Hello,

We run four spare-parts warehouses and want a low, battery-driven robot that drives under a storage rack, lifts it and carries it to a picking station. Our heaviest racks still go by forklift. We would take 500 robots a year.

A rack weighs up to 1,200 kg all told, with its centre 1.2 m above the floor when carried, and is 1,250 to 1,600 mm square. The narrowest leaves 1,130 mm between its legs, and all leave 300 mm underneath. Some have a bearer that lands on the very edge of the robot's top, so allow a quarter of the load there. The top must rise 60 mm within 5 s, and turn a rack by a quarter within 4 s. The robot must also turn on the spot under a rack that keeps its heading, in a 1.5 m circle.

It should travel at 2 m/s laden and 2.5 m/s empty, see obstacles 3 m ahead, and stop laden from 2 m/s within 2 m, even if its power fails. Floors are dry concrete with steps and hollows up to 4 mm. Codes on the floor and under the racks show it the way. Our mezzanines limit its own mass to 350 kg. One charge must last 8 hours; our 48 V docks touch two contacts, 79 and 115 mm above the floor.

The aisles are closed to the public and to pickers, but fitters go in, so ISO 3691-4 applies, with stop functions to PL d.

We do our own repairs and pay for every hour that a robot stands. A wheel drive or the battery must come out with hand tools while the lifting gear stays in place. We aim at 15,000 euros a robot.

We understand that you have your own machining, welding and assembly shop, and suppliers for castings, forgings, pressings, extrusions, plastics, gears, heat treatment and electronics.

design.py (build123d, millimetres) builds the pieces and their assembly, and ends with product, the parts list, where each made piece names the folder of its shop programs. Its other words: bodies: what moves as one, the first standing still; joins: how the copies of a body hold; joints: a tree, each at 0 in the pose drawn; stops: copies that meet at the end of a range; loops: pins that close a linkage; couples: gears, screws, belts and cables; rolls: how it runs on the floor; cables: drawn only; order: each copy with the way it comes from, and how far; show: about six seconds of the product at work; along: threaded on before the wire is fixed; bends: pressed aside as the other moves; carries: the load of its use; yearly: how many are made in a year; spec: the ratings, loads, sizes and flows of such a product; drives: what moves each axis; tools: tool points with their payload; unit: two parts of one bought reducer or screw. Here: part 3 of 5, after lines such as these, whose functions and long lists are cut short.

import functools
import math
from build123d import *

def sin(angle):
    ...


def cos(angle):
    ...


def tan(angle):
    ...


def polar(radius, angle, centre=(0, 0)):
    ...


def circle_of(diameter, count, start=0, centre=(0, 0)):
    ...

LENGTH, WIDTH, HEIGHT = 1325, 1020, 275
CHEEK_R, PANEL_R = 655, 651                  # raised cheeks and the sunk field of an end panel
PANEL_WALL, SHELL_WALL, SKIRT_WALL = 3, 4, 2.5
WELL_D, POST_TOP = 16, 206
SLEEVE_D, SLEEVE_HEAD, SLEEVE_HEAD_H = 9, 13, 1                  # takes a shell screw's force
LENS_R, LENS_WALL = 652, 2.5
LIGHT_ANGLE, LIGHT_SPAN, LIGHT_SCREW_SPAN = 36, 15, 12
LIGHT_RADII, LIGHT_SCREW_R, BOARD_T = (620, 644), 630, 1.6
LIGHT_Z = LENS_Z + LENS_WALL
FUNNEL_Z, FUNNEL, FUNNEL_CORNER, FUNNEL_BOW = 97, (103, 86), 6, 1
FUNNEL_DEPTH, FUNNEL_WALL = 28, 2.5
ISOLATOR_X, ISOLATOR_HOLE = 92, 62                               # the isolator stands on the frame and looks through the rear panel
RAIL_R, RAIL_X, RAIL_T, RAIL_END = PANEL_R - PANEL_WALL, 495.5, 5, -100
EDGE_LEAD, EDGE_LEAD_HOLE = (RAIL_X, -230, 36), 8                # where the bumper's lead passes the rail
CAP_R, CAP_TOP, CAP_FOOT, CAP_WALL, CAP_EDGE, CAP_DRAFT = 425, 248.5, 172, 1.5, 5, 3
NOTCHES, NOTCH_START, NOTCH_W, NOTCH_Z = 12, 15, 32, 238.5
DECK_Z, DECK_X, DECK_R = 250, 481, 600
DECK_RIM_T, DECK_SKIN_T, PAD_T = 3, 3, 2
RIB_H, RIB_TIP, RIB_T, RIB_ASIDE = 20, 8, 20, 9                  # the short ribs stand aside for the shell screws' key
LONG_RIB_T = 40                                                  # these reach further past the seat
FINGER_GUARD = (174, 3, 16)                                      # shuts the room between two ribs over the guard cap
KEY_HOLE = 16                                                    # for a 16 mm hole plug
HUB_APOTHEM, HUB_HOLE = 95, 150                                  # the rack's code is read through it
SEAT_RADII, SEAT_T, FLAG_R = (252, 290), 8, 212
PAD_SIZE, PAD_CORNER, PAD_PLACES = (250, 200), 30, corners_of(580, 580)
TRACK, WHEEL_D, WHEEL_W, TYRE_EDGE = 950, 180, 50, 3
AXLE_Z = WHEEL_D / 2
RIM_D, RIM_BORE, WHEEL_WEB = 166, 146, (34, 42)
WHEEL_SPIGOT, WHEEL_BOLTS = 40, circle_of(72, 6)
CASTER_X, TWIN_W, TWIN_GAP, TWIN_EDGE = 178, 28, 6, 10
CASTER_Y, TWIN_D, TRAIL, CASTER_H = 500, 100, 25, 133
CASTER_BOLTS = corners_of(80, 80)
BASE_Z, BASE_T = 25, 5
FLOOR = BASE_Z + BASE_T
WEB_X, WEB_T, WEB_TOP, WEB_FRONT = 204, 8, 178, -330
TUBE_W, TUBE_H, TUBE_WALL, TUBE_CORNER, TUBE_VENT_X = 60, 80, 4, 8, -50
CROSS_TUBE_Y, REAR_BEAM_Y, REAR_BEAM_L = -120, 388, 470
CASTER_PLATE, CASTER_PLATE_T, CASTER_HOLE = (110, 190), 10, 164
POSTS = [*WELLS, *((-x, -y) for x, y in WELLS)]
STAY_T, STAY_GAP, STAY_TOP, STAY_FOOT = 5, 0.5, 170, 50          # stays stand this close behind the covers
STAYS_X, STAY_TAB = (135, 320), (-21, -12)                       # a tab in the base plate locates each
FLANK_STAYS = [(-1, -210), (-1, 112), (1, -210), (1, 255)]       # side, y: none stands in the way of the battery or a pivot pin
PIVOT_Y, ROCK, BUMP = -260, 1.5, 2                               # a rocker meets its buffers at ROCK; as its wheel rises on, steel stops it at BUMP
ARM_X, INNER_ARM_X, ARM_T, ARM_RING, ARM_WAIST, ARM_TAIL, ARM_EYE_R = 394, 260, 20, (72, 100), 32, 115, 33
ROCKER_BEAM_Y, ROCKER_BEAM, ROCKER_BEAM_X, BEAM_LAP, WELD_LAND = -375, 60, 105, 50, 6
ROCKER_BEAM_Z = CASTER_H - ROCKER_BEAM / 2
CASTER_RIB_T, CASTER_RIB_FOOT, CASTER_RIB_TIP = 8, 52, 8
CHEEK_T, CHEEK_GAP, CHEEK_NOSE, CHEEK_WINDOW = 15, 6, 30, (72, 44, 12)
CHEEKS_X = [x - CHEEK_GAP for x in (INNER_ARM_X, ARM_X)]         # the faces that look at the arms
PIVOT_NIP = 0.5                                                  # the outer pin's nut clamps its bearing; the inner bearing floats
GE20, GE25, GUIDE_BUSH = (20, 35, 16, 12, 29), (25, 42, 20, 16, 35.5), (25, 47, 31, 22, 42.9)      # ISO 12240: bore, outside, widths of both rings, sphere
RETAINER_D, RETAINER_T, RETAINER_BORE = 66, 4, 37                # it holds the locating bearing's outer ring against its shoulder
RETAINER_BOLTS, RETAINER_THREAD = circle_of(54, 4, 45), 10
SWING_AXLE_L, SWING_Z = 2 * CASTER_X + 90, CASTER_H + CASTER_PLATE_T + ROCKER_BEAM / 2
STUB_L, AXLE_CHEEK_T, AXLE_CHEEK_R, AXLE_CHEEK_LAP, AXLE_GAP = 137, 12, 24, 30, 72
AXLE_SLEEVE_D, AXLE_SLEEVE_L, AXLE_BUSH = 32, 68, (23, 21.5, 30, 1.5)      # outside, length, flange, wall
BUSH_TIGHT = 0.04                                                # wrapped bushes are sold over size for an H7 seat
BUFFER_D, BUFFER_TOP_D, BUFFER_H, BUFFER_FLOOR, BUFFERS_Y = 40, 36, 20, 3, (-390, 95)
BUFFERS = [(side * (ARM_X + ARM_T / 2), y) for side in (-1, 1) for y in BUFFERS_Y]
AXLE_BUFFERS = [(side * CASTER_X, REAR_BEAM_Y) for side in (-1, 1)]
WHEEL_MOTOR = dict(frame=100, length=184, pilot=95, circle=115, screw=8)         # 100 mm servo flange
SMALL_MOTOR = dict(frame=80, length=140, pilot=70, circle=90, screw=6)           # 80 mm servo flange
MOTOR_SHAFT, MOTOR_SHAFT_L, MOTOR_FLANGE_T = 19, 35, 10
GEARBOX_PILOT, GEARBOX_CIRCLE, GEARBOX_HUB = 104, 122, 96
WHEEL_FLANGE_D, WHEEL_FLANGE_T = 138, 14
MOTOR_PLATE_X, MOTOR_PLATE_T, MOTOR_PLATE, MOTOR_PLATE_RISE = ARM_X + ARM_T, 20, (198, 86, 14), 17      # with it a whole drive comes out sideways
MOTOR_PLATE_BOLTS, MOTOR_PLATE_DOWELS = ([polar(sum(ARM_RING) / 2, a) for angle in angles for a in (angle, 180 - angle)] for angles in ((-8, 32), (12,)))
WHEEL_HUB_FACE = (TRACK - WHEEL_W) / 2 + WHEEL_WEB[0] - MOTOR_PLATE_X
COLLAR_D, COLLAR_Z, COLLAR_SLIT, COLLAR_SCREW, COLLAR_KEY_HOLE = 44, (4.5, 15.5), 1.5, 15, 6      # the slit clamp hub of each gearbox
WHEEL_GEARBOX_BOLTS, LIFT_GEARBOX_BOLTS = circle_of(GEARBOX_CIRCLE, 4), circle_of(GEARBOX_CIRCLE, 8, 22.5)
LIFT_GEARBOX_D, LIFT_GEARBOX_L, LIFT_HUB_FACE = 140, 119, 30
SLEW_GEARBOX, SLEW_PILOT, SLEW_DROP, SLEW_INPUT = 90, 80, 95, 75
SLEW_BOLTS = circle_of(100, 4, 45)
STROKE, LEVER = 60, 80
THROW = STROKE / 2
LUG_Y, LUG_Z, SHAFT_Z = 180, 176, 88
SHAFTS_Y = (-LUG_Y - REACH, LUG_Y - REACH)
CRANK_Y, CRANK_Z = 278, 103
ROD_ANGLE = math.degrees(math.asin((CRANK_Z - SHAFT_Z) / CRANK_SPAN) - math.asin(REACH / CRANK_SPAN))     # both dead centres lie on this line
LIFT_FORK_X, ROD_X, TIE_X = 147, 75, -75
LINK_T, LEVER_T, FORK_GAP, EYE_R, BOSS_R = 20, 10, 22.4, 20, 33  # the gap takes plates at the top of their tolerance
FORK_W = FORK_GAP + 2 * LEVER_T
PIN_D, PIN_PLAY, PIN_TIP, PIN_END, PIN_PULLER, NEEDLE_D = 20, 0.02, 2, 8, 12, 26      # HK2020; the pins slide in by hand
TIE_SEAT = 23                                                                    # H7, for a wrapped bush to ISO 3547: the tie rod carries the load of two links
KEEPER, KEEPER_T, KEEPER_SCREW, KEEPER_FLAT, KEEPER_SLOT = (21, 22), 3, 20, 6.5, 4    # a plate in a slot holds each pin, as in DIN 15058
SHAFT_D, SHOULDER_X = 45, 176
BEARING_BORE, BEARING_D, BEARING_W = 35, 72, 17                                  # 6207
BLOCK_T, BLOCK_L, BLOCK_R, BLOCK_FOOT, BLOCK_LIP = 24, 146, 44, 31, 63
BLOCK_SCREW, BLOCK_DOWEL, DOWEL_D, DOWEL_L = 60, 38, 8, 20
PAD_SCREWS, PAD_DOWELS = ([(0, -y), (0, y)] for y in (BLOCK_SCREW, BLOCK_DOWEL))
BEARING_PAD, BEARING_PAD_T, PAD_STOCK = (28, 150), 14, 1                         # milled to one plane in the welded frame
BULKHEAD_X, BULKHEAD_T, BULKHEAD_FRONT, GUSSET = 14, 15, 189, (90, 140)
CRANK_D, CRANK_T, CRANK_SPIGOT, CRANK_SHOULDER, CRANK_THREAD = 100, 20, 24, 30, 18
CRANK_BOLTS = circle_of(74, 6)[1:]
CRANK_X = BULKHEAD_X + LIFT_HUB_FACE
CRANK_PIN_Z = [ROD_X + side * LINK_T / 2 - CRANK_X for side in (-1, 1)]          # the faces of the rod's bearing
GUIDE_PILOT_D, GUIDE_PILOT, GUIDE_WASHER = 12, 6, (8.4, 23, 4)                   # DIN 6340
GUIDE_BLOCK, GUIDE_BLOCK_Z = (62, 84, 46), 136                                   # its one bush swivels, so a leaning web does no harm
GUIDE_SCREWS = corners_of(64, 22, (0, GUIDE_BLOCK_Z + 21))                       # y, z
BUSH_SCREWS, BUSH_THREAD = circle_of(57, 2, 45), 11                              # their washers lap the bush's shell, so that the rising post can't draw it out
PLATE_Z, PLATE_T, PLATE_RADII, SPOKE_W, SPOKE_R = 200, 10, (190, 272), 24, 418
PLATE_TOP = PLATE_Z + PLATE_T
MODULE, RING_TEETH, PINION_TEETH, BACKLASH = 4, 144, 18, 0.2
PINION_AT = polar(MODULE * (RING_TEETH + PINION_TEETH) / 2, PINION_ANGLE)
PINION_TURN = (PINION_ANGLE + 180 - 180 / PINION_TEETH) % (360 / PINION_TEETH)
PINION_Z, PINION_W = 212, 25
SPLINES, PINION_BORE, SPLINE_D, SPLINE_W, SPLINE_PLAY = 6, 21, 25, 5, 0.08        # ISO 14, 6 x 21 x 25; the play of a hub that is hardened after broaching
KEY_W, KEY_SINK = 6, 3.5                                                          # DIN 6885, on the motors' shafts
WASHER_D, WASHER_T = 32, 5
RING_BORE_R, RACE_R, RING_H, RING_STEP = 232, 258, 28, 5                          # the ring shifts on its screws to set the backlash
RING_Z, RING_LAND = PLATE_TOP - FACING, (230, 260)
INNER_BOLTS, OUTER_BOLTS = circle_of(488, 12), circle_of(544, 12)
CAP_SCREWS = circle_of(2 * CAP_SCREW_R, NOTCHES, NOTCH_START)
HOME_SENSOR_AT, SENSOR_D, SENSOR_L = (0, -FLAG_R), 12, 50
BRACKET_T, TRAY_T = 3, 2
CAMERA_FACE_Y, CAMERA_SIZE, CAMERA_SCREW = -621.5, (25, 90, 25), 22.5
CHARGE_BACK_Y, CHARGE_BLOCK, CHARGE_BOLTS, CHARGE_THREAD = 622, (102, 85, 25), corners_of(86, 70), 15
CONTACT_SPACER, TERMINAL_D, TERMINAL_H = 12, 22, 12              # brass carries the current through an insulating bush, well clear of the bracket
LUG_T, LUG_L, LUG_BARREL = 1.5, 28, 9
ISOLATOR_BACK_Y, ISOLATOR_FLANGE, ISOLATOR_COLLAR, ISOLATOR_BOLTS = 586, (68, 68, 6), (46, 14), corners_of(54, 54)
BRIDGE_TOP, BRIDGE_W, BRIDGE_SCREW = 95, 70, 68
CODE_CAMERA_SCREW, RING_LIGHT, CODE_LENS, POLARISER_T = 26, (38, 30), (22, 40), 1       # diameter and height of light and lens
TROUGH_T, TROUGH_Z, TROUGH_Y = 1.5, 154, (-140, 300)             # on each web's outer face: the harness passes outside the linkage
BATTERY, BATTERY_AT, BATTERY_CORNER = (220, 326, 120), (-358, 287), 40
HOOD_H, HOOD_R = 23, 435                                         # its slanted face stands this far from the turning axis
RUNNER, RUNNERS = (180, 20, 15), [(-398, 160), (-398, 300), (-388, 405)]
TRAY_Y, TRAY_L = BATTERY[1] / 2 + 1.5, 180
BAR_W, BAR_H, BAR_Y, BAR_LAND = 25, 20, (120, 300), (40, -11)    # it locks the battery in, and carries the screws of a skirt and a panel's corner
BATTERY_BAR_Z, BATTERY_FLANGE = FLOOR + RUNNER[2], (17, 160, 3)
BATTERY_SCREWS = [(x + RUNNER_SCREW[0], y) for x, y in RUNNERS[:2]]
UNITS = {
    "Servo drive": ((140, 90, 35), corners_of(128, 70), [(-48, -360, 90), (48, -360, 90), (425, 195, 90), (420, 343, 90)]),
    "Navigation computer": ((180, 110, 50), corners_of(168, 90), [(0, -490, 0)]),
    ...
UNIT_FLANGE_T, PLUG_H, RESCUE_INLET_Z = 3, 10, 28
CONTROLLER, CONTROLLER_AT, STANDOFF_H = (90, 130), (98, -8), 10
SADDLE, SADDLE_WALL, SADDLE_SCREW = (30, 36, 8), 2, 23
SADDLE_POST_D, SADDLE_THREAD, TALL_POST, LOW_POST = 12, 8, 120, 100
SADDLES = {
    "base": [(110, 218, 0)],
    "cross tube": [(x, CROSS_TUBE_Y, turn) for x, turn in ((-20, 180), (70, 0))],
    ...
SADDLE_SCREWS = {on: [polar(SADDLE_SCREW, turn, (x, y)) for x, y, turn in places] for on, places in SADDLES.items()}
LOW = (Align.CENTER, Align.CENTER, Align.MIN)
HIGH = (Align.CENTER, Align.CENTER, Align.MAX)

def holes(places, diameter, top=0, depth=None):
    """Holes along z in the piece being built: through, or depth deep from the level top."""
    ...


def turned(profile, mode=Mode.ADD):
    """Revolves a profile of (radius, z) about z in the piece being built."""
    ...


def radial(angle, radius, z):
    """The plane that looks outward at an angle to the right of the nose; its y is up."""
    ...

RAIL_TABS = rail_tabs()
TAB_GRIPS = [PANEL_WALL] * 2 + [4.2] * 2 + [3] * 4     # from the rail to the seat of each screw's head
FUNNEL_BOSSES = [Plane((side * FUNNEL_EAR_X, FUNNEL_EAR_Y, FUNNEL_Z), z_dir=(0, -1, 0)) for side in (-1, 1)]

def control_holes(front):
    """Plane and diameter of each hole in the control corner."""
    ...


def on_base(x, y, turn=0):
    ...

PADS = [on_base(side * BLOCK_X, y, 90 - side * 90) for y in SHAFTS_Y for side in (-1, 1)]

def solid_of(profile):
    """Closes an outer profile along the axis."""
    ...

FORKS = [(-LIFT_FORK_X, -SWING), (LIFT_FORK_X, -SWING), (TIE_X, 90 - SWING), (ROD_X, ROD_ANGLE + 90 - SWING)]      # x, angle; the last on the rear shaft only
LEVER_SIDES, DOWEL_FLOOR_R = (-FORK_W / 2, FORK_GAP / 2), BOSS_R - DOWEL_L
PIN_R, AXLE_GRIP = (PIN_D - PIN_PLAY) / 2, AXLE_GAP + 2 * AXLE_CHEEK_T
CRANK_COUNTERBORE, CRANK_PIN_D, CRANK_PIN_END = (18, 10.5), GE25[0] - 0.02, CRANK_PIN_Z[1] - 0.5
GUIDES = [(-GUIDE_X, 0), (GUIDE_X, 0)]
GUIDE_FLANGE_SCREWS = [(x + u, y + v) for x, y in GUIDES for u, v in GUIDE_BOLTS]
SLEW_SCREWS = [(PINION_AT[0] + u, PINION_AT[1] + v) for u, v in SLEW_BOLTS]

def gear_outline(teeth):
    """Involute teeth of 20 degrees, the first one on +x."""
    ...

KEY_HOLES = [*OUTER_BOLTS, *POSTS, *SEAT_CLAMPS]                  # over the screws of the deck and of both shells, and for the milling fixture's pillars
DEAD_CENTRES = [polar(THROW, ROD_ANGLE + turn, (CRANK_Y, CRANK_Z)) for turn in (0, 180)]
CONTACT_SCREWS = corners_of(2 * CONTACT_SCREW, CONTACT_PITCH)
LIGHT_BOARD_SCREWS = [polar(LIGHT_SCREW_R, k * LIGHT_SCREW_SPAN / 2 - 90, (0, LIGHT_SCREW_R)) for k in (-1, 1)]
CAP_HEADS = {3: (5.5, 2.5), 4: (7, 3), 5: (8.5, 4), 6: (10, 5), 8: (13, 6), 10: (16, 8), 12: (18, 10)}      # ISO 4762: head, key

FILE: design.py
def make_ring(bore_d, outside, length):
    with BuildPart() as ring:
        Cylinder(outside / 2, length, align=LOW)
        holes([(0, 0)], bore_d)
    return ring.part


def make_ring_lug():
    """Its palm lies on z = 0, its barrel points to +x."""
    with BuildPart() as lug:
        with BuildSketch():
            SlotCenterPoint((4, 0), (8, 0), CONTACT_SPACER)
        extrude(amount=LUG_T)
        with Locations(Plane((LUG_L, 0, LUG_BARREL / 2), z_dir=(1, 0, 0))):
            Cylinder(LUG_BARREL / 2, LUG_L - 14, align=HIGH)
        with Locations((10, 0)):
            Box(LUG_L - 10, LUG_BARREL / 2, LUG_BARREL / 2, align=(Align.MIN, Align.CENTER, Align.MIN))
        holes([(0, 0)], 6.4)
    return lug.part


def make_hole_plug():
    shank_r = KEY_HOLE / 2 - 0.05
    with BuildPart() as cover:
        turned([(0, 1.5), (10, 1.2), (10, 0), (shank_r, 0), (shank_r, -DECK_SKIN_T), (shank_r + 0.4, -3.8), (shank_r - 0.5, -9), (6.8, -9), (6.8, 0), (0, 0)])
        with Locations((0, 0, -0.8)):
            with PolarLocations(KEY_HOLE / 2, 6):
                Box(8, 1.8, 9, align=HIGH, mode=Mode.SUBTRACT)
    return cover.part

def make_wire_saddle():
    width, height, depth = SADDLE
    with BuildPart() as saddle:
        with BuildSketch(Plane.XZ):
            with Locations((0, height / 2 + SADDLE_WALL)):
                RectangleRounded(width + 2 * SADDLE_WALL, height + 2 * SADDLE_WALL, 3)
                RectangleRounded(width, height, 1, mode=Mode.SUBTRACT)
            with Locations((width / 2, 0)):
                Rectangle(SADDLE_SCREW + 4 - width / 2, UNIT_FLANGE_T, align=Align.MIN)
        extrude(amount=depth / 2, both=True)
        holes([(SADDLE_SCREW, 0)], 4.3, UNIT_FLANGE_T, UNIT_FLANGE_T)
    return saddle.part


def make_lead_grommet():
    radius = EDGE_LEAD_HOLE / 2 + 0.1
    with BuildPart() as grommet:
        turned([(2.2, 0), (radius - 0.4, 0), (radius, 1), (radius, RAIL_T), (5.5, RAIL_T), (5.5, RAIL_T + 1.5), (2.2, RAIL_T + 1.5)])
    return grommet.part


def make_shell_sleeve():
    top = SHELL_WALL + SLEEVE_HEAD_H
    with BuildPart() as sleeve:
        turned([(3.3, 0), (SLEEVE_D / 2, 0), (SLEEVE_D / 2, SHELL_WALL), (SLEEVE_HEAD / 2, SHELL_WALL), (SLEEVE_HEAD / 2, top), (3.3, top)])
    return sleeve.part


def make_dowel(diameter):
    with BuildPart() as dowel:
        Cylinder(diameter / 2, DOWEL_L, align=LOW)
        chamfer(dowel.edges().filter_by(GeomType.CIRCLE), diameter / 10)
    return dowel.part


def make_spherical_inner(bearing):
    """The sphere's centre is the origin."""
    bore_d, _, width, _, sphere = bearing
    with BuildPart() as ring:
        Sphere(sphere / 2)
        Cylinder(sphere, width, mode=Mode.INTERSECT)
        holes([(0, 0)], bore_d)
    return ring.part


def make_spherical_outer(bearing):
    _, outside, _, width, sphere = bearing
    with BuildPart() as ring:
        Cylinder(outside / 2, width)
        chamfer(ring.edges().filter_by(GeomType.CIRCLE), 0.6)
        Sphere(sphere / 2 + 0.03, mode=Mode.SUBTRACT)
    return ring.part


def make_needle_bearing():
    with BuildPart() as bearing:
        turned([(PIN_D / 2, 0), (NEEDLE_D / 2 - 0.8, 0), (NEEDLE_D / 2, 0.8), (NEEDLE_D / 2, LINK_T - 0.8), (NEEDLE_D / 2 - 0.8, LINK_T), (PIN_D / 2, LINK_T)])
    return bearing.part


def race(radius, low, high, gap):
    """The parting between the two rings of a ball bearing, with the ball track in its middle."""
    middle = (low + high) / 2
    return [(radius + gap, low), (radius + gap, middle - 4), (radius + gap + 4, middle), (radius + gap, middle + 4), (radius + gap, high)]


def make_bearing_inner():
    with BuildPart() as ring:
        turned([(BEARING_BORE / 2, 1), (BEARING_BORE / 2 + 1, 0), *race(24, 0, BEARING_W, 0), (BEARING_BORE / 2 + 1, BEARING_W), (BEARING_BORE / 2, BEARING_W - 1)])
    return ring.part


def make_bearing_outer():
    with BuildPart() as ring:
        turned([(BEARING_D / 2, 1), (BEARING_D / 2 - 1, 0), *race(24, 0, BEARING_W, 0.1), (BEARING_D / 2 - 1, BEARING_W), (BEARING_D / 2, BEARING_W - 1)])
    return ring.part


def make_tie_bush():
    """Pressed in with its butt joint upward, out of the loaded sides."""
    radius = (TIE_SEAT + BUSH_TIGHT) / 2
    with BuildPart() as bush:
        turned([(PIN_D / 2, 0), (radius - 0.4, 0), (radius, 1), (radius, LINK_T - 1), (radius - 0.4, LINK_T), (PIN_D / 2, LINK_T)])
    return bush.part


def make_axle_bush():
    outside, length, flange, wall = AXLE_BUSH[0] + BUSH_TIGHT, *AXLE_BUSH[1:]
    with BuildPart() as bush:
        turned([(PIN_D / 2, -wall), (flange / 2, -wall), (flange / 2, 0), (outside / 2, 0), (outside / 2, length - wall - 1), (outside / 2 - 0.4, length - wall), (PIN_D / 2, length - wall)])
    return bush.part


def make_buffer():
    with BuildPart() as buffer:
        turned([(2.7, 0), (BUFFER_D / 2, 0), (BUFFER_TOP_D / 2, BUFFER_H), (5.5, BUFFER_H), (5.5, BUFFER_FLOOR), (2.7, BUFFER_FLOOR)])
    return buffer.part


# ---- Servo motors: the flange lies on z = 0, the shaft points to +z, the plugs to +y

def motor_bolts(motor):
    return circle_of(motor["circle"], 4, 45)


MOTOR_PLUGS, PLUG_RISE, PLUG_BOX = {"power": 92, "brake": 70, "encoder": 50}, 10, (32, 18, 64)      # from the motor's back


def motor_plugs(motor):
    """Where each cable leaves a small motor; a wheel motor has them in the sides of a low box."""
    return {name: (0, motor["frame"] / 2 + PLUG_RISE, back - motor["length"]) for name, back in MOTOR_PLUGS.items()}


def rotor_profile(motor, gap):
    """Shaft, magnet drum, brake disc and encoder disc."""
    r, drum_r, back = MOTOR_SHAFT / 2 + gap, 0.25 * motor["frame"] + gap, -motor["length"]
    return [(0, back + 8 - gap), (14 + gap, back + 8 - gap), (14 + gap, back + 11 + gap), (r, back + 11 + gap), (r, back + 34 - gap), (drum_r + 6, back + 34 - gap), (drum_r + 6, back + 40 + gap),
            (r, back + 40 + gap), (r, back + 62 - gap), (drum_r, back + 62 - gap), (drum_r, -22 + gap), (r, -22 + gap), (r, MOTOR_SHAFT_L - 1), (r - 1, MOTOR_SHAFT_L), (0, MOTOR_SHAFT_L)]


def make_motor_case(motor):
    frame, length = motor["frame"], motor["length"]
    with BuildPart() as case:
        with BuildSketch():
            RectangleRounded(frame, frame, 6)
        extrude(amount=-length + 24)
        with BuildSketch(Plane.XY.offset(-MOTOR_FLANGE_T)):       # room for the screws and their key
            with PolarLocations(motor["circle"] / 2 + 12, 4, 45):
                SlotCenterToCenter(24, CAP_HEADS[motor["screw"]][0] + 4)
        extrude(amount=-length, mode=Mode.SUBTRACT)
        with Locations((0, 0, 24 - length)):                      # encoder cap
            Cylinder(0.4 * frame, 24, align=HIGH)
        Cylinder(motor["pilot"] / 2 - 0.01, 3, align=LOW)
        if motor is WHEEL_MOTOR:
            with Locations((0, frame / 2, MOTOR_PLUGS["brake"] + 3 - length)):
                Box(*PLUG_BOX, align=(Align.CENTER, Align.MIN, Align.CENTER))
        else:
            with Locations(*[Plane(at, z_dir=(0, 1, 0)) for at in motor_plugs(motor).values()]):
                Cylinder(9, PLUG_RISE, align=HIGH)
        holes(motor_bolts(motor), motor["screw"] * 1.1)
        turned(rotor_profile(motor, 0.05), Mode.SUBTRACT)
    return case.part


def shaft_key(grow):
    with Locations((MOTOR_SHAFT / 2 - KEY_SINK, 0, 8 - 40 * grow)):
        Box(KEY_W + grow, KEY_W, 24 + 80 * grow, align=(Align.MIN, Align.CENTER, Align.MIN), mode=Mode.SUBTRACT if grow else Mode.ADD)


def make_motor_rotor(motor):
    with BuildPart() as rotor:
        turned(rotor_profile(motor, 0))
        shaft_key(0)
    return rotor.part


# ---- Planetary gearboxes: the mounting face lies on z = 0, the output points to +z

def sun_profile(end, gap=0):
    """The input: a clamp hub on the motor's shaft and the sun's shaft, measured from the motor's flange."""
    low, high = COLLAR_Z
    return [(0, low - gap), (COLLAR_D / 2 + gap, low - gap), (COLLAR_D / 2 + gap, high + gap), (15 + gap, high + gap), (15 + gap, 38 + gap), (7 + gap, 38 + gap), (7 + gap, end + gap), (0, end + gap)]


COLLAR_SCREW_AT, COLLAR_GRIP, COLLAR_SCREW_L = Plane((-COLLAR_SCREW, 0, sum(COLLAR_Z) / 2), z_dir=(0, 1, 0)), 6, 16


def make_gearbox_input(end):
    with BuildPart() as sun:
        turned(sun_profile(end))
        holes([(0, 0)], MOTOR_SHAFT, MOTOR_SHAFT_L, MOTOR_SHAFT_L)
        shaft_key(0.1)
        Box(COLLAR_D, COLLAR_SLIT, MOTOR_SHAFT_L - 5, align=(Align.MAX, Align.CENTER, Align.MIN), mode=Mode.SUBTRACT)
        with Locations(COLLAR_SCREW_AT.offset(COLLAR_GRIP)):
            Cylinder(9 / 2, COLLAR_D, align=LOW, mode=Mode.SUBTRACT)
            Cylinder(5.5 / 2, COLLAR_GRIP, align=HIGH, mode=Mode.SUBTRACT)
            Cylinder(5 / 2, COLLAR_D, align=HIGH, mode=Mode.SUBTRACT)
    return sun.part


def motor_seat(motor, end):
    """What a gearbox leaves free for its motor's pilot and screws, for its input, and for the key that tightens the clamp hub."""
    with BuildPart() as seat:
        turned(sun_profile(end, 0.05))
        Cylinder(motor["pilot"] / 2, 4, align=LOW)
        Cylinder(COLLAR_D / 2 + 1.5, COLLAR_Z[1] + 0.05, align=LOW)
        with Locations(COLLAR_SCREW_AT):
            Cylinder(COLLAR_KEY_HOLE / 2, motor["frame"], align=LOW)
        with Locations(*motor_bolts(motor)):
            Cylinder(motor["screw"] / 2, 12, align=LOW)
    return seat.part


def carrier_profile(start, neck, face, spigot, radius, seal_r, gap=0):
    """The output: a planet carrier between its two bearings, the hub and its spigot."""
    return [(0, start - gap), (radius + gap, start - gap), (radius + gap, neck - 6 + gap), (seal_r + gap, neck - 6 + gap), (seal_r + gap, neck + 0.5), (GEARBOX_HUB / 2, neck + 0.5),
            (GEARBOX_HUB / 2, face), (spigot / 2 - 0.015, face), (spigot / 2 - 0.015, face + 4), (spigot / 2 - 1, face + 5), (0, face + 5)]


# The wheel's carrier starts just past the clamp hub: one taper bearing at each end, 42 apart, and the planets between them.
WHEEL_SUN, WHEEL_NECK, LIFT_SUN, LIFT_NECK, SLEW_SUN, WHEEL_THREAD = 56, 62, 58, 14, SLEW_INPUT - 15.5, 14
WHEEL_CARRIER = (COLLAR_Z[1] - WHEEL_FLANGE_T + 1, WHEEL_NECK, WHEEL_HUB_FACE, WHEEL_SPIGOT, 45, 42)
LIFT_CARRIER = (LIFT_SUN - LIFT_GEARBOX_L + 0.5, LIFT_NECK, LIFT_HUB_FACE, CRANK_SPIGOT, 40, 34)
WHEEL_MOTOR_SEAT, LIFT_MOTOR_SEAT = Pos(0, 0, -WHEEL_FLANGE_T), Pos(0, 0, -LIFT_GEARBOX_L)
SLEW_MOTOR_SEAT = Plane((0, SLEW_INPUT, -SLEW_DROP), x_dir=(0, 0, -1), z_dir=(0, -1, 0)).location
SLEW_SHOULDER, SLEW_SHAFT_END = PINION_Z - PLATE_Z, PINION_Z + PINION_W - PLATE_Z - 1


def make_wheel_gearbox_case():
    with BuildPart() as case:
        Cylinder(WHEEL_FLANGE_D / 2, WHEEL_FLANGE_T, align=HIGH)
        turned(solid_of([(GEARBOX_PILOT / 2 - 0.015, 0), (GEARBOX_PILOT / 2 - 0.015, WHEEL_NECK - 1), (GEARBOX_PILOT / 2 - 1, WHEEL_NECK)]))
        holes(WHEEL_GEARBOX_BOLTS, 9)
        add(WHEEL_MOTOR_SEAT * motor_seat(WHEEL_MOTOR, WHEEL_SUN), mode=Mode.SUBTRACT)
        turned(carrier_profile(*WHEEL_CARRIER, 0.05), Mode.SUBTRACT)
    return case.part


def make_wheel_gearbox_output():
    with BuildPart() as output:
        turned(carrier_profile(*WHEEL_CARRIER))
        add(WHEEL_MOTOR_SEAT * motor_seat(WHEEL_MOTOR, WHEEL_SUN), mode=Mode.SUBTRACT)
        holes(WHEEL_BOLTS, 8, WHEEL_HUB_FACE, WHEEL_THREAD)
    return output.part


def make_lift_gearbox_case():
    radius = LIFT_GEARBOX_D / 2
    with BuildPart() as case:
        turned(solid_of([(radius - 12, -100), (radius - 12, -62), (radius, -56), (radius, 0), (GEARBOX_PILOT / 2 - 0.015, 0), (GEARBOX_PILOT / 2 - 0.015, LIFT_NECK - 1), (GEARBOX_PILOT / 2 - 1, LIFT_NECK)]))
        with BuildSketch(Plane.XY.offset(-100)):
            RectangleRounded(86, 86, 6)
        extrude(amount=100 - LIFT_GEARBOX_L)
        holes(LIFT_GEARBOX_BOLTS, 8, 0, 18)
        add(LIFT_MOTOR_SEAT * motor_seat(SMALL_MOTOR, LIFT_SUN), mode=Mode.SUBTRACT)
        turned(carrier_profile(*LIFT_CARRIER, 0.05), Mode.SUBTRACT)
    return case.part


def make_lift_gearbox_output():
    with BuildPart() as output:
        turned(carrier_profile(*LIFT_CARRIER))
        holes(CRANK_BOLTS, 10, LIFT_HUB_FACE, 14)
    return output.part


def slew_shaft_profile(gap=0):
    return solid_of([(15 + gap, -SLEW_DROP - 15 - gap), (15 + gap, -45 - gap), (30 + gap, -45 - gap), (30 + gap, -15 + gap), (15 + gap, -15 + gap), (15 + gap, SLEW_SHOULDER),
                     (PINION_BORE / 2 - 0.01, SLEW_SHOULDER), (PINION_BORE / 2 - 0.01, SLEW_SHAFT_END - 1), (PINION_BORE / 2 - 1, SLEW_SHAFT_END)])


def make_slew_gearbox_case():
    side = SLEW_GEARBOX
    with BuildPart() as case:
        with BuildSketch():
            RectangleRounded(side, side, 6)
        extrude(amount=-18)
        Cylinder(side / 2 - 1, SLEW_DROP, align=HIGH)
        with BuildSketch(Plane((0, SLEW_INPUT, -SLEW_DROP), z_dir=(0, -1, 0))):
            RectangleRounded(side, side - 4, 6)
        extrude(amount=SLEW_INPUT + side / 2)
        Cylinder(SLEW_PILOT / 2 - 0.015, 4, align=LOW)
        holes(SLEW_BOLTS, 6, 0, 14)
        add(SLEW_MOTOR_SEAT * motor_seat(SMALL_MOTOR, SLEW_SUN), mode=Mode.SUBTRACT)
        turned(slew_shaft_profile(0.05), Mode.SUBTRACT)
    return case.part


def make_slew_gearbox_output():
    with BuildPart() as output:
        turned(slew_shaft_profile())
        with BuildSketch(Plane.XY.offset(SLEW_SHOULDER)):
            with PolarLocations(0, SPLINES // 2, angular_range=180):
                Rectangle(SPLINE_D, SPLINE_W)
            Circle(SPLINE_D / 2, mode=Mode.INTERSECT)
        extrude(amount=SLEW_SHAFT_END - SLEW_SHOULDER - 1)
        holes([(0, 0)], 6, SLEW_SHAFT_END, 18)
    return output.part


def make_ring_inner():
    with BuildPart() as ring:
        turned([(RING_BORE_R, 0), *race(RACE_R, 0, RING_H, 0), (RING_BORE_R, RING_H)])
        holes(INNER_BOLTS, 9)
        holes(INNER_BOLTS, 14, RING_H, 8)
    return ring.part


def make_ring_outer():
    top = RING_H + RING_STEP
    with BuildPart() as ring:
        extrude(gear_outline(RING_TEETH).moved(Pos(0, 0, RING_STEP)), 22, dir=(0, 0, 1))
        Cylinder(MODULE * (RING_TEETH / 2 - 1.5), top, align=LOW)
        split(bisect_by=Plane.XY.offset(RING_STEP))
        turned([(0, 0), *race(RACE_R, 0, RING_H, 0.1), (RACE_R + 0.1, top), (0, top)], Mode.SUBTRACT)
        holes(OUTER_BOLTS, 8, top, 15)
    return ring.part


# ---- Twin-wheel caster: the origin lies on the floor under the swivel

CASTER_AXLE, CASTER_RACE_Z = 15, CASTER_H - 18


def kingpin(gap):
    z = CASTER_RACE_Z
    return solid_of([(24 + gap, z - 9 - gap), (24 + gap, z - 5 + gap), (18 + gap, z - 5 + gap), (18 + gap, z)])


def make_caster_head():
    with BuildPart() as head:
        with BuildSketch(Plane.XY.offset(CASTER_H)):
            RectangleRounded(100, 100, 10)
        extrude(amount=-10)
        turned(solid_of([(42, CASTER_RACE_Z), (42, CASTER_H - 10)]))
        turned(kingpin(0))
        holes(CASTER_BOLTS, 8)
    return head.part


def make_caster_fork():
    inside, crown = TWIN_GAP / 2 + TWIN_W + 0.3, CASTER_RACE_Z - 13
    with BuildPart() as fork:
        turned(solid_of([(44, crown), (44, CASTER_RACE_Z - 0.1)]))
        for x in (-inside - 5, inside):
            with BuildSketch(Plane.YZ.offset(x)):
                Polygon((-22, crown + 1), (TRAIL - 12, TWIN_D / 2 - 6), (TRAIL + 13.5, TWIN_D / 2), (24, crown + 1), align=None)
                with Locations((TRAIL, TWIN_D / 2)):
                    Circle(14)
            extrude(amount=5)
        with Locations(Plane((0, TRAIL, TWIN_D / 2), z_dir=(1, 0, 0))):
            Cylinder(CASTER_AXLE / 2 - 0.025, 2 * inside + 14)
            Cylinder(12, TWIN_GAP - 0.6)
        turned(kingpin(0.05), Mode.SUBTRACT)
    return fork.part


def make_caster_wheel():
    with BuildPart() as wheel:
        Cylinder(TWIN_D / 2, TWIN_W)
        fillet(wheel.edges().filter_by(GeomType.CIRCLE), TWIN_EDGE)
        holes([(0, 0)], CASTER_AXLE)
    return wheel.part


# ---- Switches: the panel's face lies on z = 0

STOP_TRAVEL, BUTTON_TRAVEL = 4, 1


def make_stop_body():
    with BuildPart() as body:
        turned([(0, -38), (10.5, -38), (10.5, -14), (11, -14), (11, 0), (18.5, 0), (18.5, 1.5), (17, 3), (6.05, 3), (6.05, -2), (8.05, -2), (8.05, -4.05 - STOP_TRAVEL), (0, -4.05 - STOP_TRAVEL)])
    return body.part


def make_stop_head():
    with BuildPart() as head:
        turned(solid_of([(8, -4), (8, -2), (6, -2), (6, 3 + STOP_TRAVEL), (12.5, 3 + STOP_TRAVEL), (12.5, 10), (15.5, 10), (15.5, 19)]))
        fillet(head.edges().sort_by(Axis.Z)[-1], 3)
    return head.part


def make_button_body():
    with BuildPart() as body:
        turned([(0, -30), (8.5, -30), (8.5, -16), (9.5, -16), (9.5, 0), (11, 0), (11, 2), (10.7, 2.5), (10.35, 2.5), (10.35, 1.45 - BUTTON_TRAVEL), (8.05, 1.45 - BUTTON_TRAVEL), (8.05, -2), (8.55, -2), (8.55, -4.05 - BUTTON_TRAVEL), (0, -4.05 - BUTTON_TRAVEL)])
    return body.part


def make_button_cap():
    with BuildPart() as cap:
        turned(solid_of([(8.5, -4), (8.5, -2), (8, -2), (8, 1.5), (10.3, 1.5), (10.3, 2.5)]))
    return cap.part


ISOLATOR_FACE, ISOLATOR_STUD = 48, 12


def make_isolator_body():
    """Its flange lies on z = 0; an insulating collar takes the two terminals through the bracket."""
    face = ISOLATOR_FACE
    with BuildPart() as body:
        with BuildSketch():
            RectangleRounded(*ISOLATOR_FLANGE[:2], 5)
        extrude(amount=ISOLATOR_FLANGE[2])
        turned([(0, -ISOLATOR_COLLAR[1]), (ISOLATOR_COLLAR[0] / 2, -ISOLATOR_COLLAR[1]), (ISOLATOR_COLLAR[0] / 2, 0), (29, 0), (29, face),
                (6.05, face), (6.05, face - 6), (9.05, face - 6), (9.05, face - 10.05), (0, face - 10.05)])
        holes(ISOLATOR_BOLTS, 5.5)
    return body.part


def make_isolator_knob():
    face = ISOLATOR_FACE
    with BuildPart() as knob:
        turned(solid_of([(9, face - 10), (9, face - 6.05), (6, face - 6.05), (6, face + 0.3), (26, face + 0.3), (26, face + 4)]))
        with BuildSketch(Plane.XY.offset(face + 4)):
            SlotOverall(50, 12, rotation=90)
        extrude(amount=15)
        with Locations(Plane((0, 15, face + 12), z_dir=(1, 0, 0))):      # for a padlock
            Cylinder(3.5, 14, mode=Mode.SUBTRACT)
    return knob.part


# ---- Sensors and electrical units

def make_proximity_sensor():
    with BuildPart() as sensor:                                   # its face lies on z = 0
        turned(solid_of([(4, -SENSOR_L), (SENSOR_D / 2, 4 - SENSOR_L), (SENSOR_D / 2, 0)]))
    return sensor.part


def make_depth_camera():
    with BuildPart() as camera:                                   # its back lies on z = 0
        with BuildSketch():
            RectangleRounded(CAMERA_SIZE[0] + 3, CAMERA_SIZE[1], 10)
        extrude(amount=CAMERA_SIZE[2])
        holes([(0, -17.5), (0, 17.5)], 5, CAMERA_SIZE[2], 2)      # two imagers, and the projector between them
        turned([(1, CAMERA_SIZE[2]), (1, CAMERA_SIZE[2] - 4), (3, CAMERA_SIZE[2] - 4), (3, CAMERA_SIZE[2])], Mode.SUBTRACT)
        holes([(0, -CAMERA_SCREW), (0, CAMERA_SCREW)], 3, 6, 6)
    return camera.part


def make_code_camera():
    with BuildPart() as camera:
        with BuildSketch():
            RectangleRounded(2 * CODE_CAMERA_SCREW + 10, 14, 3)
        extrude(amount=3)
        with BuildSketch():
            RectangleRounded(40, 40, 4)
        extrude(amount=24)
        for diameter, height in (RING_LIGHT, CODE_LENS):
            Cylinder(diameter / 2, height, align=LOW)
        holes([(0, 0)], 16, CODE_LENS[1], 2)
        holes([(-CODE_CAMERA_SCREW, 0), (CODE_CAMERA_SCREW, 0)], 3.4)
    return camera.part


def make_lens_polariser():
    with BuildPart() as disc:
        Cylinder(CODE_LENS[0] / 2, POLARISER_T, align=LOW)
    return disc.part


def make_antenna():
    with BuildPart() as antenna:
        with BuildSketch():
            with Locations((0, LIGHT_BOARD_SCREWS[0][1])):
                RectangleRounded(146, 14, 2)
        extrude(amount=BOARD_T)
        holes(LIGHT_BOARD_SCREWS, 3.2)
    return antenna.part


BATTERY_PLUGS = {"minus": (152, 132), "plus": (152, 111), "dock": (130, 132), "charge return": (130, 111), "can": (108, 132), "charge": (108, 111)}      # y, z on its inner face


def make_battery():
    """A flange on its outer side is its grip, and is screwed down with the battery bar."""
    width, length, height = BATTERY
    screws = [(x - BATTERY_AT[0], y - BATTERY_AT[1]) for x, y in BATTERY_SCREWS]
    with BuildPart() as battery:
        with BuildSketch() as plan:
            Rectangle(width, length)
            chamfer(plan.vertices().group_by(Axis.X)[0].sort_by(Axis.Y)[-1], BATTERY_CORNER)
        extrude(amount=height + HOOD_H)
        with Locations(Pos(-BATTERY_AT[0], -BATTERY_AT[1], height) * Rot(0, 0, 45)):
            Box(2 * length, HOOD_R, HOOD_H, align=(Align.CENTER, Align.MIN, Align.MIN), mode=Mode.SUBTRACT)
        fillet(battery.faces().sort_by(Axis.Z)[0].edges(), 3)
        with Locations((-width / 2, (screws[0][1] + screws[1][1]) / 2, BAR_H - TRAY_T)):
            Box(*BATTERY_FLANGE, align=(Align.MAX, Align.CENTER, Align.MIN))
        with Locations(*[Plane((width / 2, y, z), z_dir=(1, 0, 0)) for y, z in BATTERY_PLUGS.values()]):
            Cylinder(9, PLUG_H, align=LOW)
        holes(screws, 6.6)
    return battery.part


def rows(pitch, *lines):
    """Sockets in rows about a unit's middle, the first row at +y."""
    return {name: (pitch[0] * (k - (len(line) - 1) / 2), pitch[1] * ((len(lines) - 1) / 2 - n)) for n, line in enumerate(lines) for k, name in enumerate(line) if name}


PLUGS = {                                                         # keyed sockets and shrouded studs on each unit's top, as x, y
    "Servo drive": rows((28, 28), ("can in", "sto in", "sto out", "can out"), ("logic in", "logic out", "resistor", "encoder"), ("supply", "brake in", "brake out", "motor")),
    "Navigation computer": {"supply": (-60, 35), "bus": (-20, 35), "floor": (20, 35), "rack": (60, 35), "depth": (0, -30), "aerial 1": (-60, 0), "aerial 2": (60, 0), "speaker": (-30, 5)},
    "Converter": rows((20, 36), ("good", "out 3", "out 2", "in"), ("on", "out 4", None, "out 1")),
    "Rescue socket": {"out": (0, 0)},
    "Safety relay": rows((16, 19), ("sto", "brake 1", "brake 2", "brake 3", "brake 4", "ready", "rescue"), ("status", "heat", "stop 2", "contactor 1", "contactor 2", "edge 2", "edge 1"),
                         ("supply", "48 V good", None, "stop 1", "reset", "release", None)),
    "Contactor": {"in": (-11, 0), "out": (11, 0), "coil": (0, 14)},
    "Fuse block": {**rows((28, 28), ("plus", "feed", "minus", "drive 3", "return"), ()), "drive 1": (-22, -14), "drive 2": (0, -14), "converter": (20, -14), "drive 4": (58, -14)},
    "Charge fuse": rows((40, 0), ("out", "in")),
    "Braking resistor": {"heat out": (-36, 0), "leads": (0, 0), "heat in": (36, 0)},
    "Speaker": {"leads": (0, 0)}}
PLUG_W, POWER_PLUG_W = 12, 18


def make_unit(name):
    """A case on a screw flange, with its sockets on top."""
    (length, width, height), pattern, _ = UNITS[name]
    with BuildPart() as unit:
        with BuildSketch():
            RectangleRounded(length, width, 3)
        extrude(amount=UNIT_FLANGE_T)
        with BuildSketch():
            if name in ("Contactor", "Speaker"):
                Circle(width / 2 - 1)
            else:
                RectangleRounded(length - 24, width - 2, 3)
        extrude(amount=height)
        for socket_name, (x, y) in PLUGS[name].items():
            side = POWER_PLUG_W if name == "Fuse block" or name == "Servo drive" and socket_name in ("supply", "motor") else PLUG_W
            with Locations((x, y, height)):
                Box(side, side, PLUG_H, align=LOW)
        if name == "Rescue socket":                               # its inlet looks at the right front skirt
            with Locations(Plane((0, 1 - width / 2, RESCUE_INLET_Z), z_dir=(0, -1, 0))):
                Cylinder(10, PLUG_H, align=LOW)
                Cylinder(7.5, PLUG_H, align=LOW, mode=Mode.SUBTRACT)
        holes(pattern, 4.5)
    return unit.part


# ======== Where each copy stands ========

def on_x(x, y=0, z=0, turn=0, way=1):
    """Its z points along x (way 1) or against it; its x lies at the angle turn from +y toward +z."""
    return Plane((x, y, z), x_dir=(0, *polar(1, turn)), z_dir=(way, 0, 0)).location


def upright_x(x, y, z, way):
    """Its z points along x or against it, and its y is up."""
    return on_x(x, y, z, 0 if way > 0 else 180, way)


def on_edge(angle, radius, z, thickness, aside=0):
    """An upright plate whose x points outward at an angle to the right of the nose, and whose y is up."""
    return radial(angle, radius, z).location * Pos(aside + thickness / 2, 0) * Rot(0, -90, 0)


def pattern(places, points, z=0, flip=False):
    return [place * Pos(x, y, z) * Rot(180 * flip, 0, 0) for place in places for x, y in points]


def between_ribs(angle, aside, next_aside):
    """Where a finger guard just spans the room from the rib at an angle to the next."""
    half = 180 / NOTCHES
    first, second = ((RIB_T if shift else LONG_RIB_T) / 2 for shift in (aside, next_aside))      # only short ribs stand aside
    near, far = first + aside, second - next_aside
    radius = (FINGER_GUARD[0] + 1 + (near + far) / cos(half)) / 2 / tan(half) + FINGER_GUARD[1] / 2
    return Rot(0, 0, angle + half) * Pos(radius, (near - far) / 2 / cos(half), DECK_Z + RIB_H - FINGER_GUARD[2] / 2) * Rot(0, 0, 90)


SIDES, ENDS, HOME = (-1, 1), [Location(), Rot(0, 0, 180)], [Location()]
LEVERS = [(x, y, turn) for y in SHAFTS_Y for x, turn in FORKS[:3]] + [(FORKS[3][0], SHAFTS_Y[1], FORKS[3][1])]
LEVER_PINS = [(x, *polar(LEVER, turn, (y, SHAFT_Z))) for x, y, turn in LEVERS]
LINK_FEET, TIE_PINS, ROD_PIN = [LEVER_PINS[k] for k in (0, 1, 3, 4)], [LEVER_PINS[k] for k in (2, 5)], LEVER_PINS[6]
LINK_HEADS = [(x, y, LUG_Z) for x, y, _ in LINK_FEET]
CRANK_PIN = (ROD_X, *DEAD_CENTRES[0])
PIN_SIDES = [math.copysign(1, x) * (1 if (z, y < 0) == (LUG_Z, True) else -1) for x, y, z in (*LEVER_PINS, *LINK_HEADS)]      # keepers inboard, but for the two at the heads of the front links
PINS = [on_x(x + side * FORK_W / 2, y, z, turn + 180, side) for (x, y, z), turn, side in zip((*LEVER_PINS, *LINK_HEADS), (*(turn for _, _, turn in LEVERS), 0, 0, 0, 0), PIN_SIDES)]
LEVER_PLACES = [on_x(x + offset, y, SHAFT_Z, turn) for x, y, turn in LEVERS for offset in LEVER_SIDES]
SWING_AT = Plane((0, CASTER_Y, SWING_Z), x_dir=(0, 0, -1), z_dir=(0, 1, 0)).location
AXLE_PIN_AT = SWING_AT * Pos(0, 0, AXLE_GRIP / 2)
PIVOTS = [(side, x + ARM_T / 2) for side in SIDES for x in (INNER_ARM_X, ARM_X)]       # inner and outer, left first
PIVOT_PINS = [upright_x(side * (x - ARM_T / 2 - CHEEK_GAP + PIVOT_NIP * (x > ARM_X)), PIVOT_Y, AXLE_Z, side) for side, x in PIVOTS]
PIVOT_BEARINGS = [on_x(side * x, PIVOT_Y, AXLE_Z) for side, x in PIVOTS]
RETAINERS = [on_x(side * (ARM_X + ARM_T / 2) + ARM_T / 2, PIVOT_Y, AXLE_Z) for side in SIDES]
CHEEKS = [[on_x(side * (x - CHEEK_T / 2) - CHEEK_T / 2, PIVOT_Y, AXLE_Z) for side in SIDES] for x in CHEEKS_X]
GUIDE_BUSHES = [Pos(x, y, GUIDE_BLOCK_Z + GUIDE_BLOCK[2] - GUIDE_BUSH[3] / 2) for x, y in GUIDES]
BEARINGS = [upright_x(side * SHOULDER_X, y, SHAFT_Z, side) for y in SHAFTS_Y for side in SIDES]
CASTERS = [(side * CASTER_X, end * CASTER_Y) for end in SIDES for side in SIDES]
CASTER_PLATES = [Pos(x, y, CASTER_H) * Rot(0, 0, 180 * (y < 0)) for x, y in CASTERS]
TWINS = [(x + side * (TWIN_GAP + TWIN_W) / 2, y + TRAIL, TWIN_D / 2) for x, y in CASTERS for side in SIDES]
WHEEL_GEARBOXES = [upright_x(side * MOTOR_PLATE_X, 0, AXLE_Z, side) for side in SIDES]
WHEEL_MOTORS = [place * WHEEL_MOTOR_SEAT for place in WHEEL_GEARBOXES]
WHEELS = [upright_x(side * (TRACK - WHEEL_W) / 2, 0, AXLE_Z, side) for side in SIDES]
LIFT_GEARBOX_AT, CRANK_AT = on_x(BULKHEAD_X, CRANK_Y, CRANK_Z, -90), on_x(CRANK_X, CRANK_Y, CRANK_Z, ROD_ANGLE)
SLEW_GEARBOX_AT = Pos(*PINION_AT, PLATE_Z)
SLEW_OUTPUT_AT = SLEW_GEARBOX_AT * Rot(0, 0, PINION_TURN)
SMALL_MOTORS = [LIFT_GEARBOX_AT * LIFT_MOTOR_SEAT, SLEW_GEARBOX_AT * SLEW_MOTOR_SEAT]
COLLAR_SCREWS = [place * COLLAR_SCREW_AT.offset(COLLAR_GRIP).location for place in (*WHEEL_MOTORS, *SMALL_MOTORS)]
RIBS = {a: math.copysign(RIB_ASIDE, tan(a)) * (abs(sin(a)) < 0.5) for a in range(NOTCH_START, 360, 360 // NOTCHES)}      # angle: how far aside
STOP_AT, *BUTTONS = [plane.location for plane, _ in control_holes(True)]
STOPS = [end * STOP_AT for end in ENDS]
ISOLATOR_AT = Plane((ISOLATOR_X, ISOLATOR_BACK_Y, FUNNEL_Z), x_dir=(-1, 0, 0), z_dir=(0, 1, 0)).location
LIGHTS = [Rot(0, 0, side * LIGHT_ANGLE) * Pos(0, -LIGHT_SCREW_R, LIGHT_Z) for side in (1, -1)]
ANTENNAS = [ENDS[1] * place for place in LIGHTS]
DEPTH_CAMERA_AT = radial(0, -CAMERA_FACE_Y - CAMERA_SIZE[2], FUNNEL_Z).location
CHARGE_BLOCK_AT = radial(180, CHARGE_BACK_Y, FUNNEL_Z).location
CODE_CAMERAS = [Pos(0, 0, FLOOR + BRIDGE_TOP - BRACKET_T) * Rot(0, 180, 90), Pos(0, 0, FLOOR + BRIDGE_TOP)]
END_SENSORS = [on_x(CRANK_X + CRANK_PIN_Z[1] + WASHER_T + 2, y, z, 0, -1) for y, z in DEAD_CENTRES]
HOME_SENSOR = Pos(*HOME_SENSOR_AT, DECK_Z - SEAT_T - 2)

CONTROLLER_PLACE = on_base(*CONTROLLER_AT) * Pos(0, 0, STANDOFF_H)
BATTERY_PLACE = Pos(*BATTERY_AT, BATTERY_BAR_Z + TRAY_T)
TERMINALS = pattern([CHARGE_BLOCK_AT], CONTACT_SCREWS, -TERMINAL_H, True)
LUGGED = [x > 0 for x, _ in CONTACT_SCREWS]                       # one screw of each contact takes the lead
PANEL_STAYS = [on_edge(0, math.sqrt((PANEL_R - PANEL_WALL - STAY_GAP) ** 2 - (x + STAY_T / 2) ** 2), FLOOR, STAY_T, side * x) for x in STAYS_X for side in SIDES]
SADDLE_LEVELS = {"base": 0, "cross tube": TUBE_H, "rear beam": TUBE_H, "tall post": TALL_POST, "low post": LOW_POST}
SADDLE_PLACES = [on_base(*place) * Pos(0, 0, SADDLE_LEVELS[on]) for on, places in SADDLES.items() for place in places]
CAP_STANDOFF_H, NUT_H = NOTCH_Z - CAP_WALL - PLATE_TOP, 4

PLACES = {
    # frame
    "Base plate": [Pos(0, 0, BASE_Z)],
    "Rim rail": HOME,
    "Rear rail": ENDS[1:],
    "Web": [on_x(-WEB_X - WEB_T), on_x(WEB_X)],
    "Cross tube": [Pos(0, CROSS_TUBE_Y, FLOOR + TUBE_H / 2)],
    "Rear beam": [Pos(0, REAR_BEAM_Y, FLOOR + TUBE_H / 2)],
    "Pivot cheek": CHEEKS[0],
    "Stop cheek": CHEEKS[1],
    "Axle stub": [Pos(0, REAR_BEAM_Y + TUBE_W / 2 + STUB_L / 2, FLOOR + TUBE_H / 2) * Rot(0, 0, 90)],
    "Axle cheek": [Plane.XZ.shift_origin((0, 0, SWING_Z)).offset(-CASTER_Y - side * (AXLE_GAP + AXLE_CHEEK_T) / 2 - AXLE_CHEEK_T / 2).location for side in SIDES],
    "Cable trough": [Pos(side * (WEB_X + WEB_T), sum(TROUGH_Y) / 2, TROUGH_Z) * Rot(0, 0, 90 - side * 90) for side in SIDES],
    "Caster plate": CASTER_PLATES,
    "Bearing pad": PADS,
    "Bulkhead": [on_x(BULKHEAD_X, CRANK_Y, CRANK_Z)],
    "Gusset": [Plane.XZ.shift_origin((BULKHEAD_X, 0, FLOOR)).offset(-BULKHEAD_FRONT - WEB_T).location],
    "Panel stay": [end * place for end in ENDS for place in PANEL_STAYS],
    "Flank stay": [on_edge(side * 90, RAIL_X - 1 - STAY_GAP, FLOOR, STAY_T, side * y) for side, y in FLANK_STAYS],
    "Tall post": pattern(HOME, SADDLE_SCREWS["tall post"], FLOOR),
    "Low post": pattern(HOME, SADDLE_SCREWS["low post"], FLOOR),
    "Shell post": pattern(HOME, POSTS, FLOOR),
    "Post screw": pattern(HOME, POSTS, BASE_Z, True),
    "Battery runner": [on_base(*p) for p in RUNNERS],
    "Battery tray": [Pos(BATTERY_AT[0] + (BATTERY[0] - TRAY_L) / 2, BATTERY_AT[1], BATTERY_BAR_Z) * Rot(0, 0, 90)],
    "Buffer": [*pattern(HOME, BUFFERS, FLOOR), *pattern(HOME, AXLE_BUFFERS, FLOOR + TUBE_H)],
    "Buffer screw": [*pattern(HOME, BUFFERS, FLOOR + BUFFER_FLOOR), *pattern(HOME, AXLE_BUFFERS, FLOOR + TUBE_H + BUFFER_FLOOR)],
    # rockers, swing axle, wheels and casters
    "Rocker arm": [on_x(-ARM_X - ARM_T, 0, AXLE_Z), on_x(ARM_X, 0, AXLE_Z)],
    "Inner arm": [on_x(-INNER_ARM_X - ARM_T, PIVOT_Y, AXLE_Z), on_x(INNER_ARM_X, PIVOT_Y, AXLE_Z)],
    "Rocker beam": [Pos(side * (ROCKER_BEAM_X + ARM_X) / 2, ROCKER_BEAM_Y, ROCKER_BEAM_Z) * Rot(0, 0, 90 + side * 90) for side in SIDES],
    "Caster rib": [on_x(side * CASTER_X + edge * (CASTER_PLATE[0] + CASTER_RIB_T) / 2 - CASTER_RIB_T / 2, ROCKER_BEAM_Y - ROCKER_BEAM / 2, CASTER_H) for side in SIDES for edge in SIDES],
    "Pivot bearing inner": PIVOT_BEARINGS,
    "Pivot bearing outer": PIVOT_BEARINGS,
    "Bearing retainer": RETAINERS,
    "Retainer screw": pattern(RETAINERS, RETAINER_BOLTS, RETAINER_T),
    "Pivot spacer": [upright_x(side * x, PIVOT_Y, AXLE_Z, side) for side in SIDES for x in (CHEEKS_X[1], ARM_X + ARM_T)],
    "Pivot pin": PIVOT_PINS,
    "Pivot nut": [upright_x(side * (x - CHEEK_T), PIVOT_Y, AXLE_Z, -side) for side in SIDES for x in CHEEKS_X],
    "Swing axle": [Pos(0, CASTER_Y, SWING_Z)],
    "Axle sleeve": [SWING_AT * Pos(0, 0, -AXLE_SLEEVE_L / 2)],
    "Axle bush": [SWING_AT * Rot(90 + side * 90, 0, 0) * Pos(0, 0, -AXLE_SLEEVE_L / 2) for side in (-1, 1)],
    "Axle pin": [AXLE_PIN_AT],
    "Motor plate": WHEEL_GEARBOXES,
    "Motor plate screw": pattern(WHEEL_GEARBOXES, MOTOR_PLATE_BOLTS, MOTOR_PLATE_T),
    "Motor plate dowel": pattern(WHEEL_GEARBOXES, MOTOR_PLATE_DOWELS, -DOWEL_L / 2),
    "Wheel gearbox": WHEEL_GEARBOXES,
    "Wheel gearbox output": WHEEL_GEARBOXES,
    "Wheel gearbox input": WHEEL_MOTORS,
    "Wheel gearbox clamp screw": COLLAR_SCREWS[:2],
    "Wheel gearbox screw": pattern(WHEEL_GEARBOXES, WHEEL_GEARBOX_BOLTS, -WHEEL_FLANGE_T, True),
    "Wheel motor": WHEEL_MOTORS,
    "Wheel motor rotor": WHEEL_MOTORS,
    "Wheel motor screw": pattern(WHEEL_MOTORS, motor_bolts(WHEEL_MOTOR), -MOTOR_FLANGE_T, True),
    "Wheel hub": WHEELS,
    "Tyre": WHEELS,
    "Wheel screw": pattern(WHEELS, WHEEL_BOLTS, WHEEL_WEB[1]),
    "Caster head": [Pos(*p) for p in CASTERS],
    "Caster fork": [Pos(*p) for p in CASTERS],
    "Caster wheel": [on_x(*p) for p in TWINS],
    "Caster screw": pattern(CASTER_PLATES, CASTER_BOLTS, CASTER_PLATE_T),
    # lift
    "Lift gearbox": [LIFT_GEARBOX_AT],
    "Lift gearbox output": [on_x(BULKHEAD_X, CRANK_Y, CRANK_Z, ROD_ANGLE)],
    "Lift gearbox input": SMALL_MOTORS[:1],
    "Lift gearbox clamp screw": COLLAR_SCREWS[2:3],
    "Lift gearbox screw": pattern([LIFT_GEARBOX_AT], LIFT_GEARBOX_BOLTS, BULKHEAD_T),
    "Servo motor": SMALL_MOTORS,
    "Servo motor rotor": SMALL_MOTORS,
    "Servo motor screw": pattern(SMALL_MOTORS, motor_bolts(SMALL_MOTOR), -MOTOR_FLANGE_T, True),
    "Crank": [CRANK_AT],
    "Crank bearing inner": [on_x(*CRANK_PIN)],
    "Crank bearing outer": [on_x(*CRANK_PIN)],
    "Crank washer": [CRANK_AT * Pos(THROW, 0, CRANK_PIN_Z[1])],
    "Crank pin screw": [CRANK_AT * Pos(THROW, 0, CRANK_PIN_Z[1] + WASHER_T)],
    "Crank screw": pattern([CRANK_AT], CRANK_BOLTS, CRANK_T - CRANK_COUNTERBORE[1]),
    "Cross shaft": [on_x(0, y, SHAFT_Z) for y in SHAFTS_Y],
    "Lever": LEVER_PLACES,
    "Lever dowel": [place * Plane((-DOWEL_FLOOR_R, 0, LEVER_T / 2), z_dir=(-1, 0, 0)).location for place in LEVER_PLACES],
    "Bearing inner": BEARINGS,
    "Bearing outer": BEARINGS,
    "Bearing block": [place * Pos(0, 0, BLOCK_T) * Rot(0, 180, 0) for place in BEARINGS],
    "Dowel": pattern(PADS, PAD_DOWELS, BEARING_PAD_T - DOWEL_L / 2),
    "Bearing block screw": pattern(PADS, PAD_SCREWS, BEARING_PAD_T + BLOCK_FOOT),
    "Lift link": [on_x(x - LINK_T / 2, y, z, 90) for x, y, z in LINK_FEET],
    "Tie rod": [on_x(TIE_X - LINK_T / 2, *TIE_PINS[0][1:])],
    "Connecting rod": [on_x(ROD_X - LINK_T / 2, *ROD_PIN[1:], ROD_ANGLE)],
    "Rod bearing inner": [on_x(*ROD_PIN)],
    "Rod bearing outer": [on_x(*ROD_PIN)],
    "Needle bearing": [on_x(x - LINK_T / 2, y, z) for x, y, z in (*LINK_FEET, *LINK_HEADS)],
    "Tie rod bush": [on_x(x - LINK_T / 2, y, z) for x, y, z in TIE_PINS],
    "Link pin": PINS,
    "Keeper plate": [*PINS, AXLE_PIN_AT],
    "Keeper screw": pattern([*PINS, AXLE_PIN_AT], [(KEEPER_SCREW, 0)], KEEPER_T),
    "Guide block": [Pos(x, y, GUIDE_BLOCK_Z) for x, y in GUIDES],
    "Guide bush": GUIDE_BUSHES,
    "Guide bush shell": GUIDE_BUSHES,
    "Guide bush screw": pattern(GUIDE_BUSHES, BUSH_SCREWS, GUIDE_BUSH[3] / 2),
    "Guide block screw": [on_x(side * (WEB_X - GUIDE_BLOCK[0]), y, z, 0, -side) for side in SIDES for y, z in GUIDE_SCREWS],
    "Guide post": [Pos(x, y, PLATE_Z) for x, y in GUIDES],
    "Guide post washer": pattern(HOME, GUIDE_FLANGE_SCREWS, PLATE_TOP),
    "Guide post screw": pattern(HOME, GUIDE_FLANGE_SCREWS, PLATE_TOP + GUIDE_WASHER[2]),
    "Lift plate": [Pos(0, 0, PLATE_Z)],
    "Lift lug": [on_x(x + offset, y, z) for x, y, z in LINK_HEADS for offset in LEVER_SIDES],
    # slewing drive and deck
    "Slewing ring inner": [Pos(0, 0, RING_Z)],
    "Slewing ring outer": [Pos(0, 0, RING_Z)],
    "Slewing ring screw": pattern(HOME, INNER_BOLTS, RING_Z + RING_H - 8),
    "Slew gearbox": [SLEW_GEARBOX_AT],
    "Slew gearbox output": [SLEW_OUTPUT_AT],
    "Slew gearbox input": SMALL_MOTORS[1:],
    "Slew gearbox clamp screw": COLLAR_SCREWS[3:],
    "Slew gearbox screw": pattern(HOME, SLEW_SCREWS, PLATE_TOP),
    "Pinion": [SLEW_OUTPUT_AT * Pos(0, 0, SLEW_SHOULDER)],
    "Pinion washer": [Pos(*PINION_AT, PINION_Z + PINION_W)],
    "Pinion screw": [Pos(*PINION_AT, PINION_Z + PINION_W + WASHER_T)],
    "Cap standoff": pattern(HOME, CAP_SCREWS, PLATE_TOP),
    "Guard cap": HOME,
    "Cap screw": pattern(HOME, CAP_SCREWS, NOTCH_Z),
    "Deck plate": [Pos(0, 0, DECK_Z + RIB_H)],
    "Deck rim": [end * Pos(0, 0, DECK_Z) for end in ENDS],
    "Deck hub": [Pos(0, 0, DECK_Z)],
    "Short rib": [on_edge(a + 90, HUB_APOTHEM, DECK_Z, RIB_T, aside) for a, aside in RIBS.items() if aside],
    "Long rib": [on_edge(a + 90, HUB_APOTHEM, DECK_Z, LONG_RIB_T) for a, aside in RIBS.items() if not aside],
    "Finger guard": [between_ribs(a, aside, RIBS[(a + 360 // NOTCHES) % 360]) for a, aside in RIBS.items()],
    "Deck seat": [Pos(0, 0, DECK_Z - SEAT_T)],
    "Deck screw": pattern(HOME, OUTER_BOLTS, DECK_Z),
    "Deck window": [Pos(0, 0, DECK_Z + RIB_H)],
    "Hole plug": pattern(HOME, KEY_HOLES, DECK_Z + RIB_H + DECK_SKIN_T),
    "Grip pad": pattern(HOME, PAD_PLACES, HEIGHT - PAD_T),
    # covers and controls
    "Bumper": ENDS,
    "Front panel": HOME,
    "Rear panel": ENDS[1:],
    "Right skirt": ENDS,
    "Left skirt": ENDS,
    "Cover screw": [end * tab.offset(grip).location for end in ENDS for tab, grip in zip(RAIL_TABS, TAB_GRIPS)],
    "Shell": ENDS,
    "Shell sleeve": pattern(HOME, POSTS, POST_TOP),
    "Shell screw": pattern(HOME, POSTS, POST_TOP + SHELL_WALL + SLEEVE_HEAD_H),
    "Right lens": HOME,
    "Left lens": HOME,
    "Light board": LIGHTS,
    "Light screw": pattern(LIGHTS, LIGHT_BOARD_SCREWS, -LENS_WALL, True),
    "Antenna": ANTENNAS,
    "Antenna screw": pattern(ANTENNAS, LIGHT_BOARD_SCREWS, 0, True),
    "Camera funnel": HOME,
    "Funnel screw": [plane.offset(-FUNNEL_WALL).location * Rot(180, 0, 0) for plane in FUNNEL_BOSSES],
    "Stop button": STOPS,
    "Stop button head": STOPS,
    "Stop button nut": [place * Pos(0, 0, -PANEL_WALL - NUT_H) for place in STOPS],
    "Push button": BUTTONS,
    "Push button cap": BUTTONS,
    "Push button nut": [place * Pos(0, 0, -PANEL_WALL - 3) for place in BUTTONS],
    "Isolator": [ISOLATOR_AT],
    "Isolator knob": [ISOLATOR_AT],
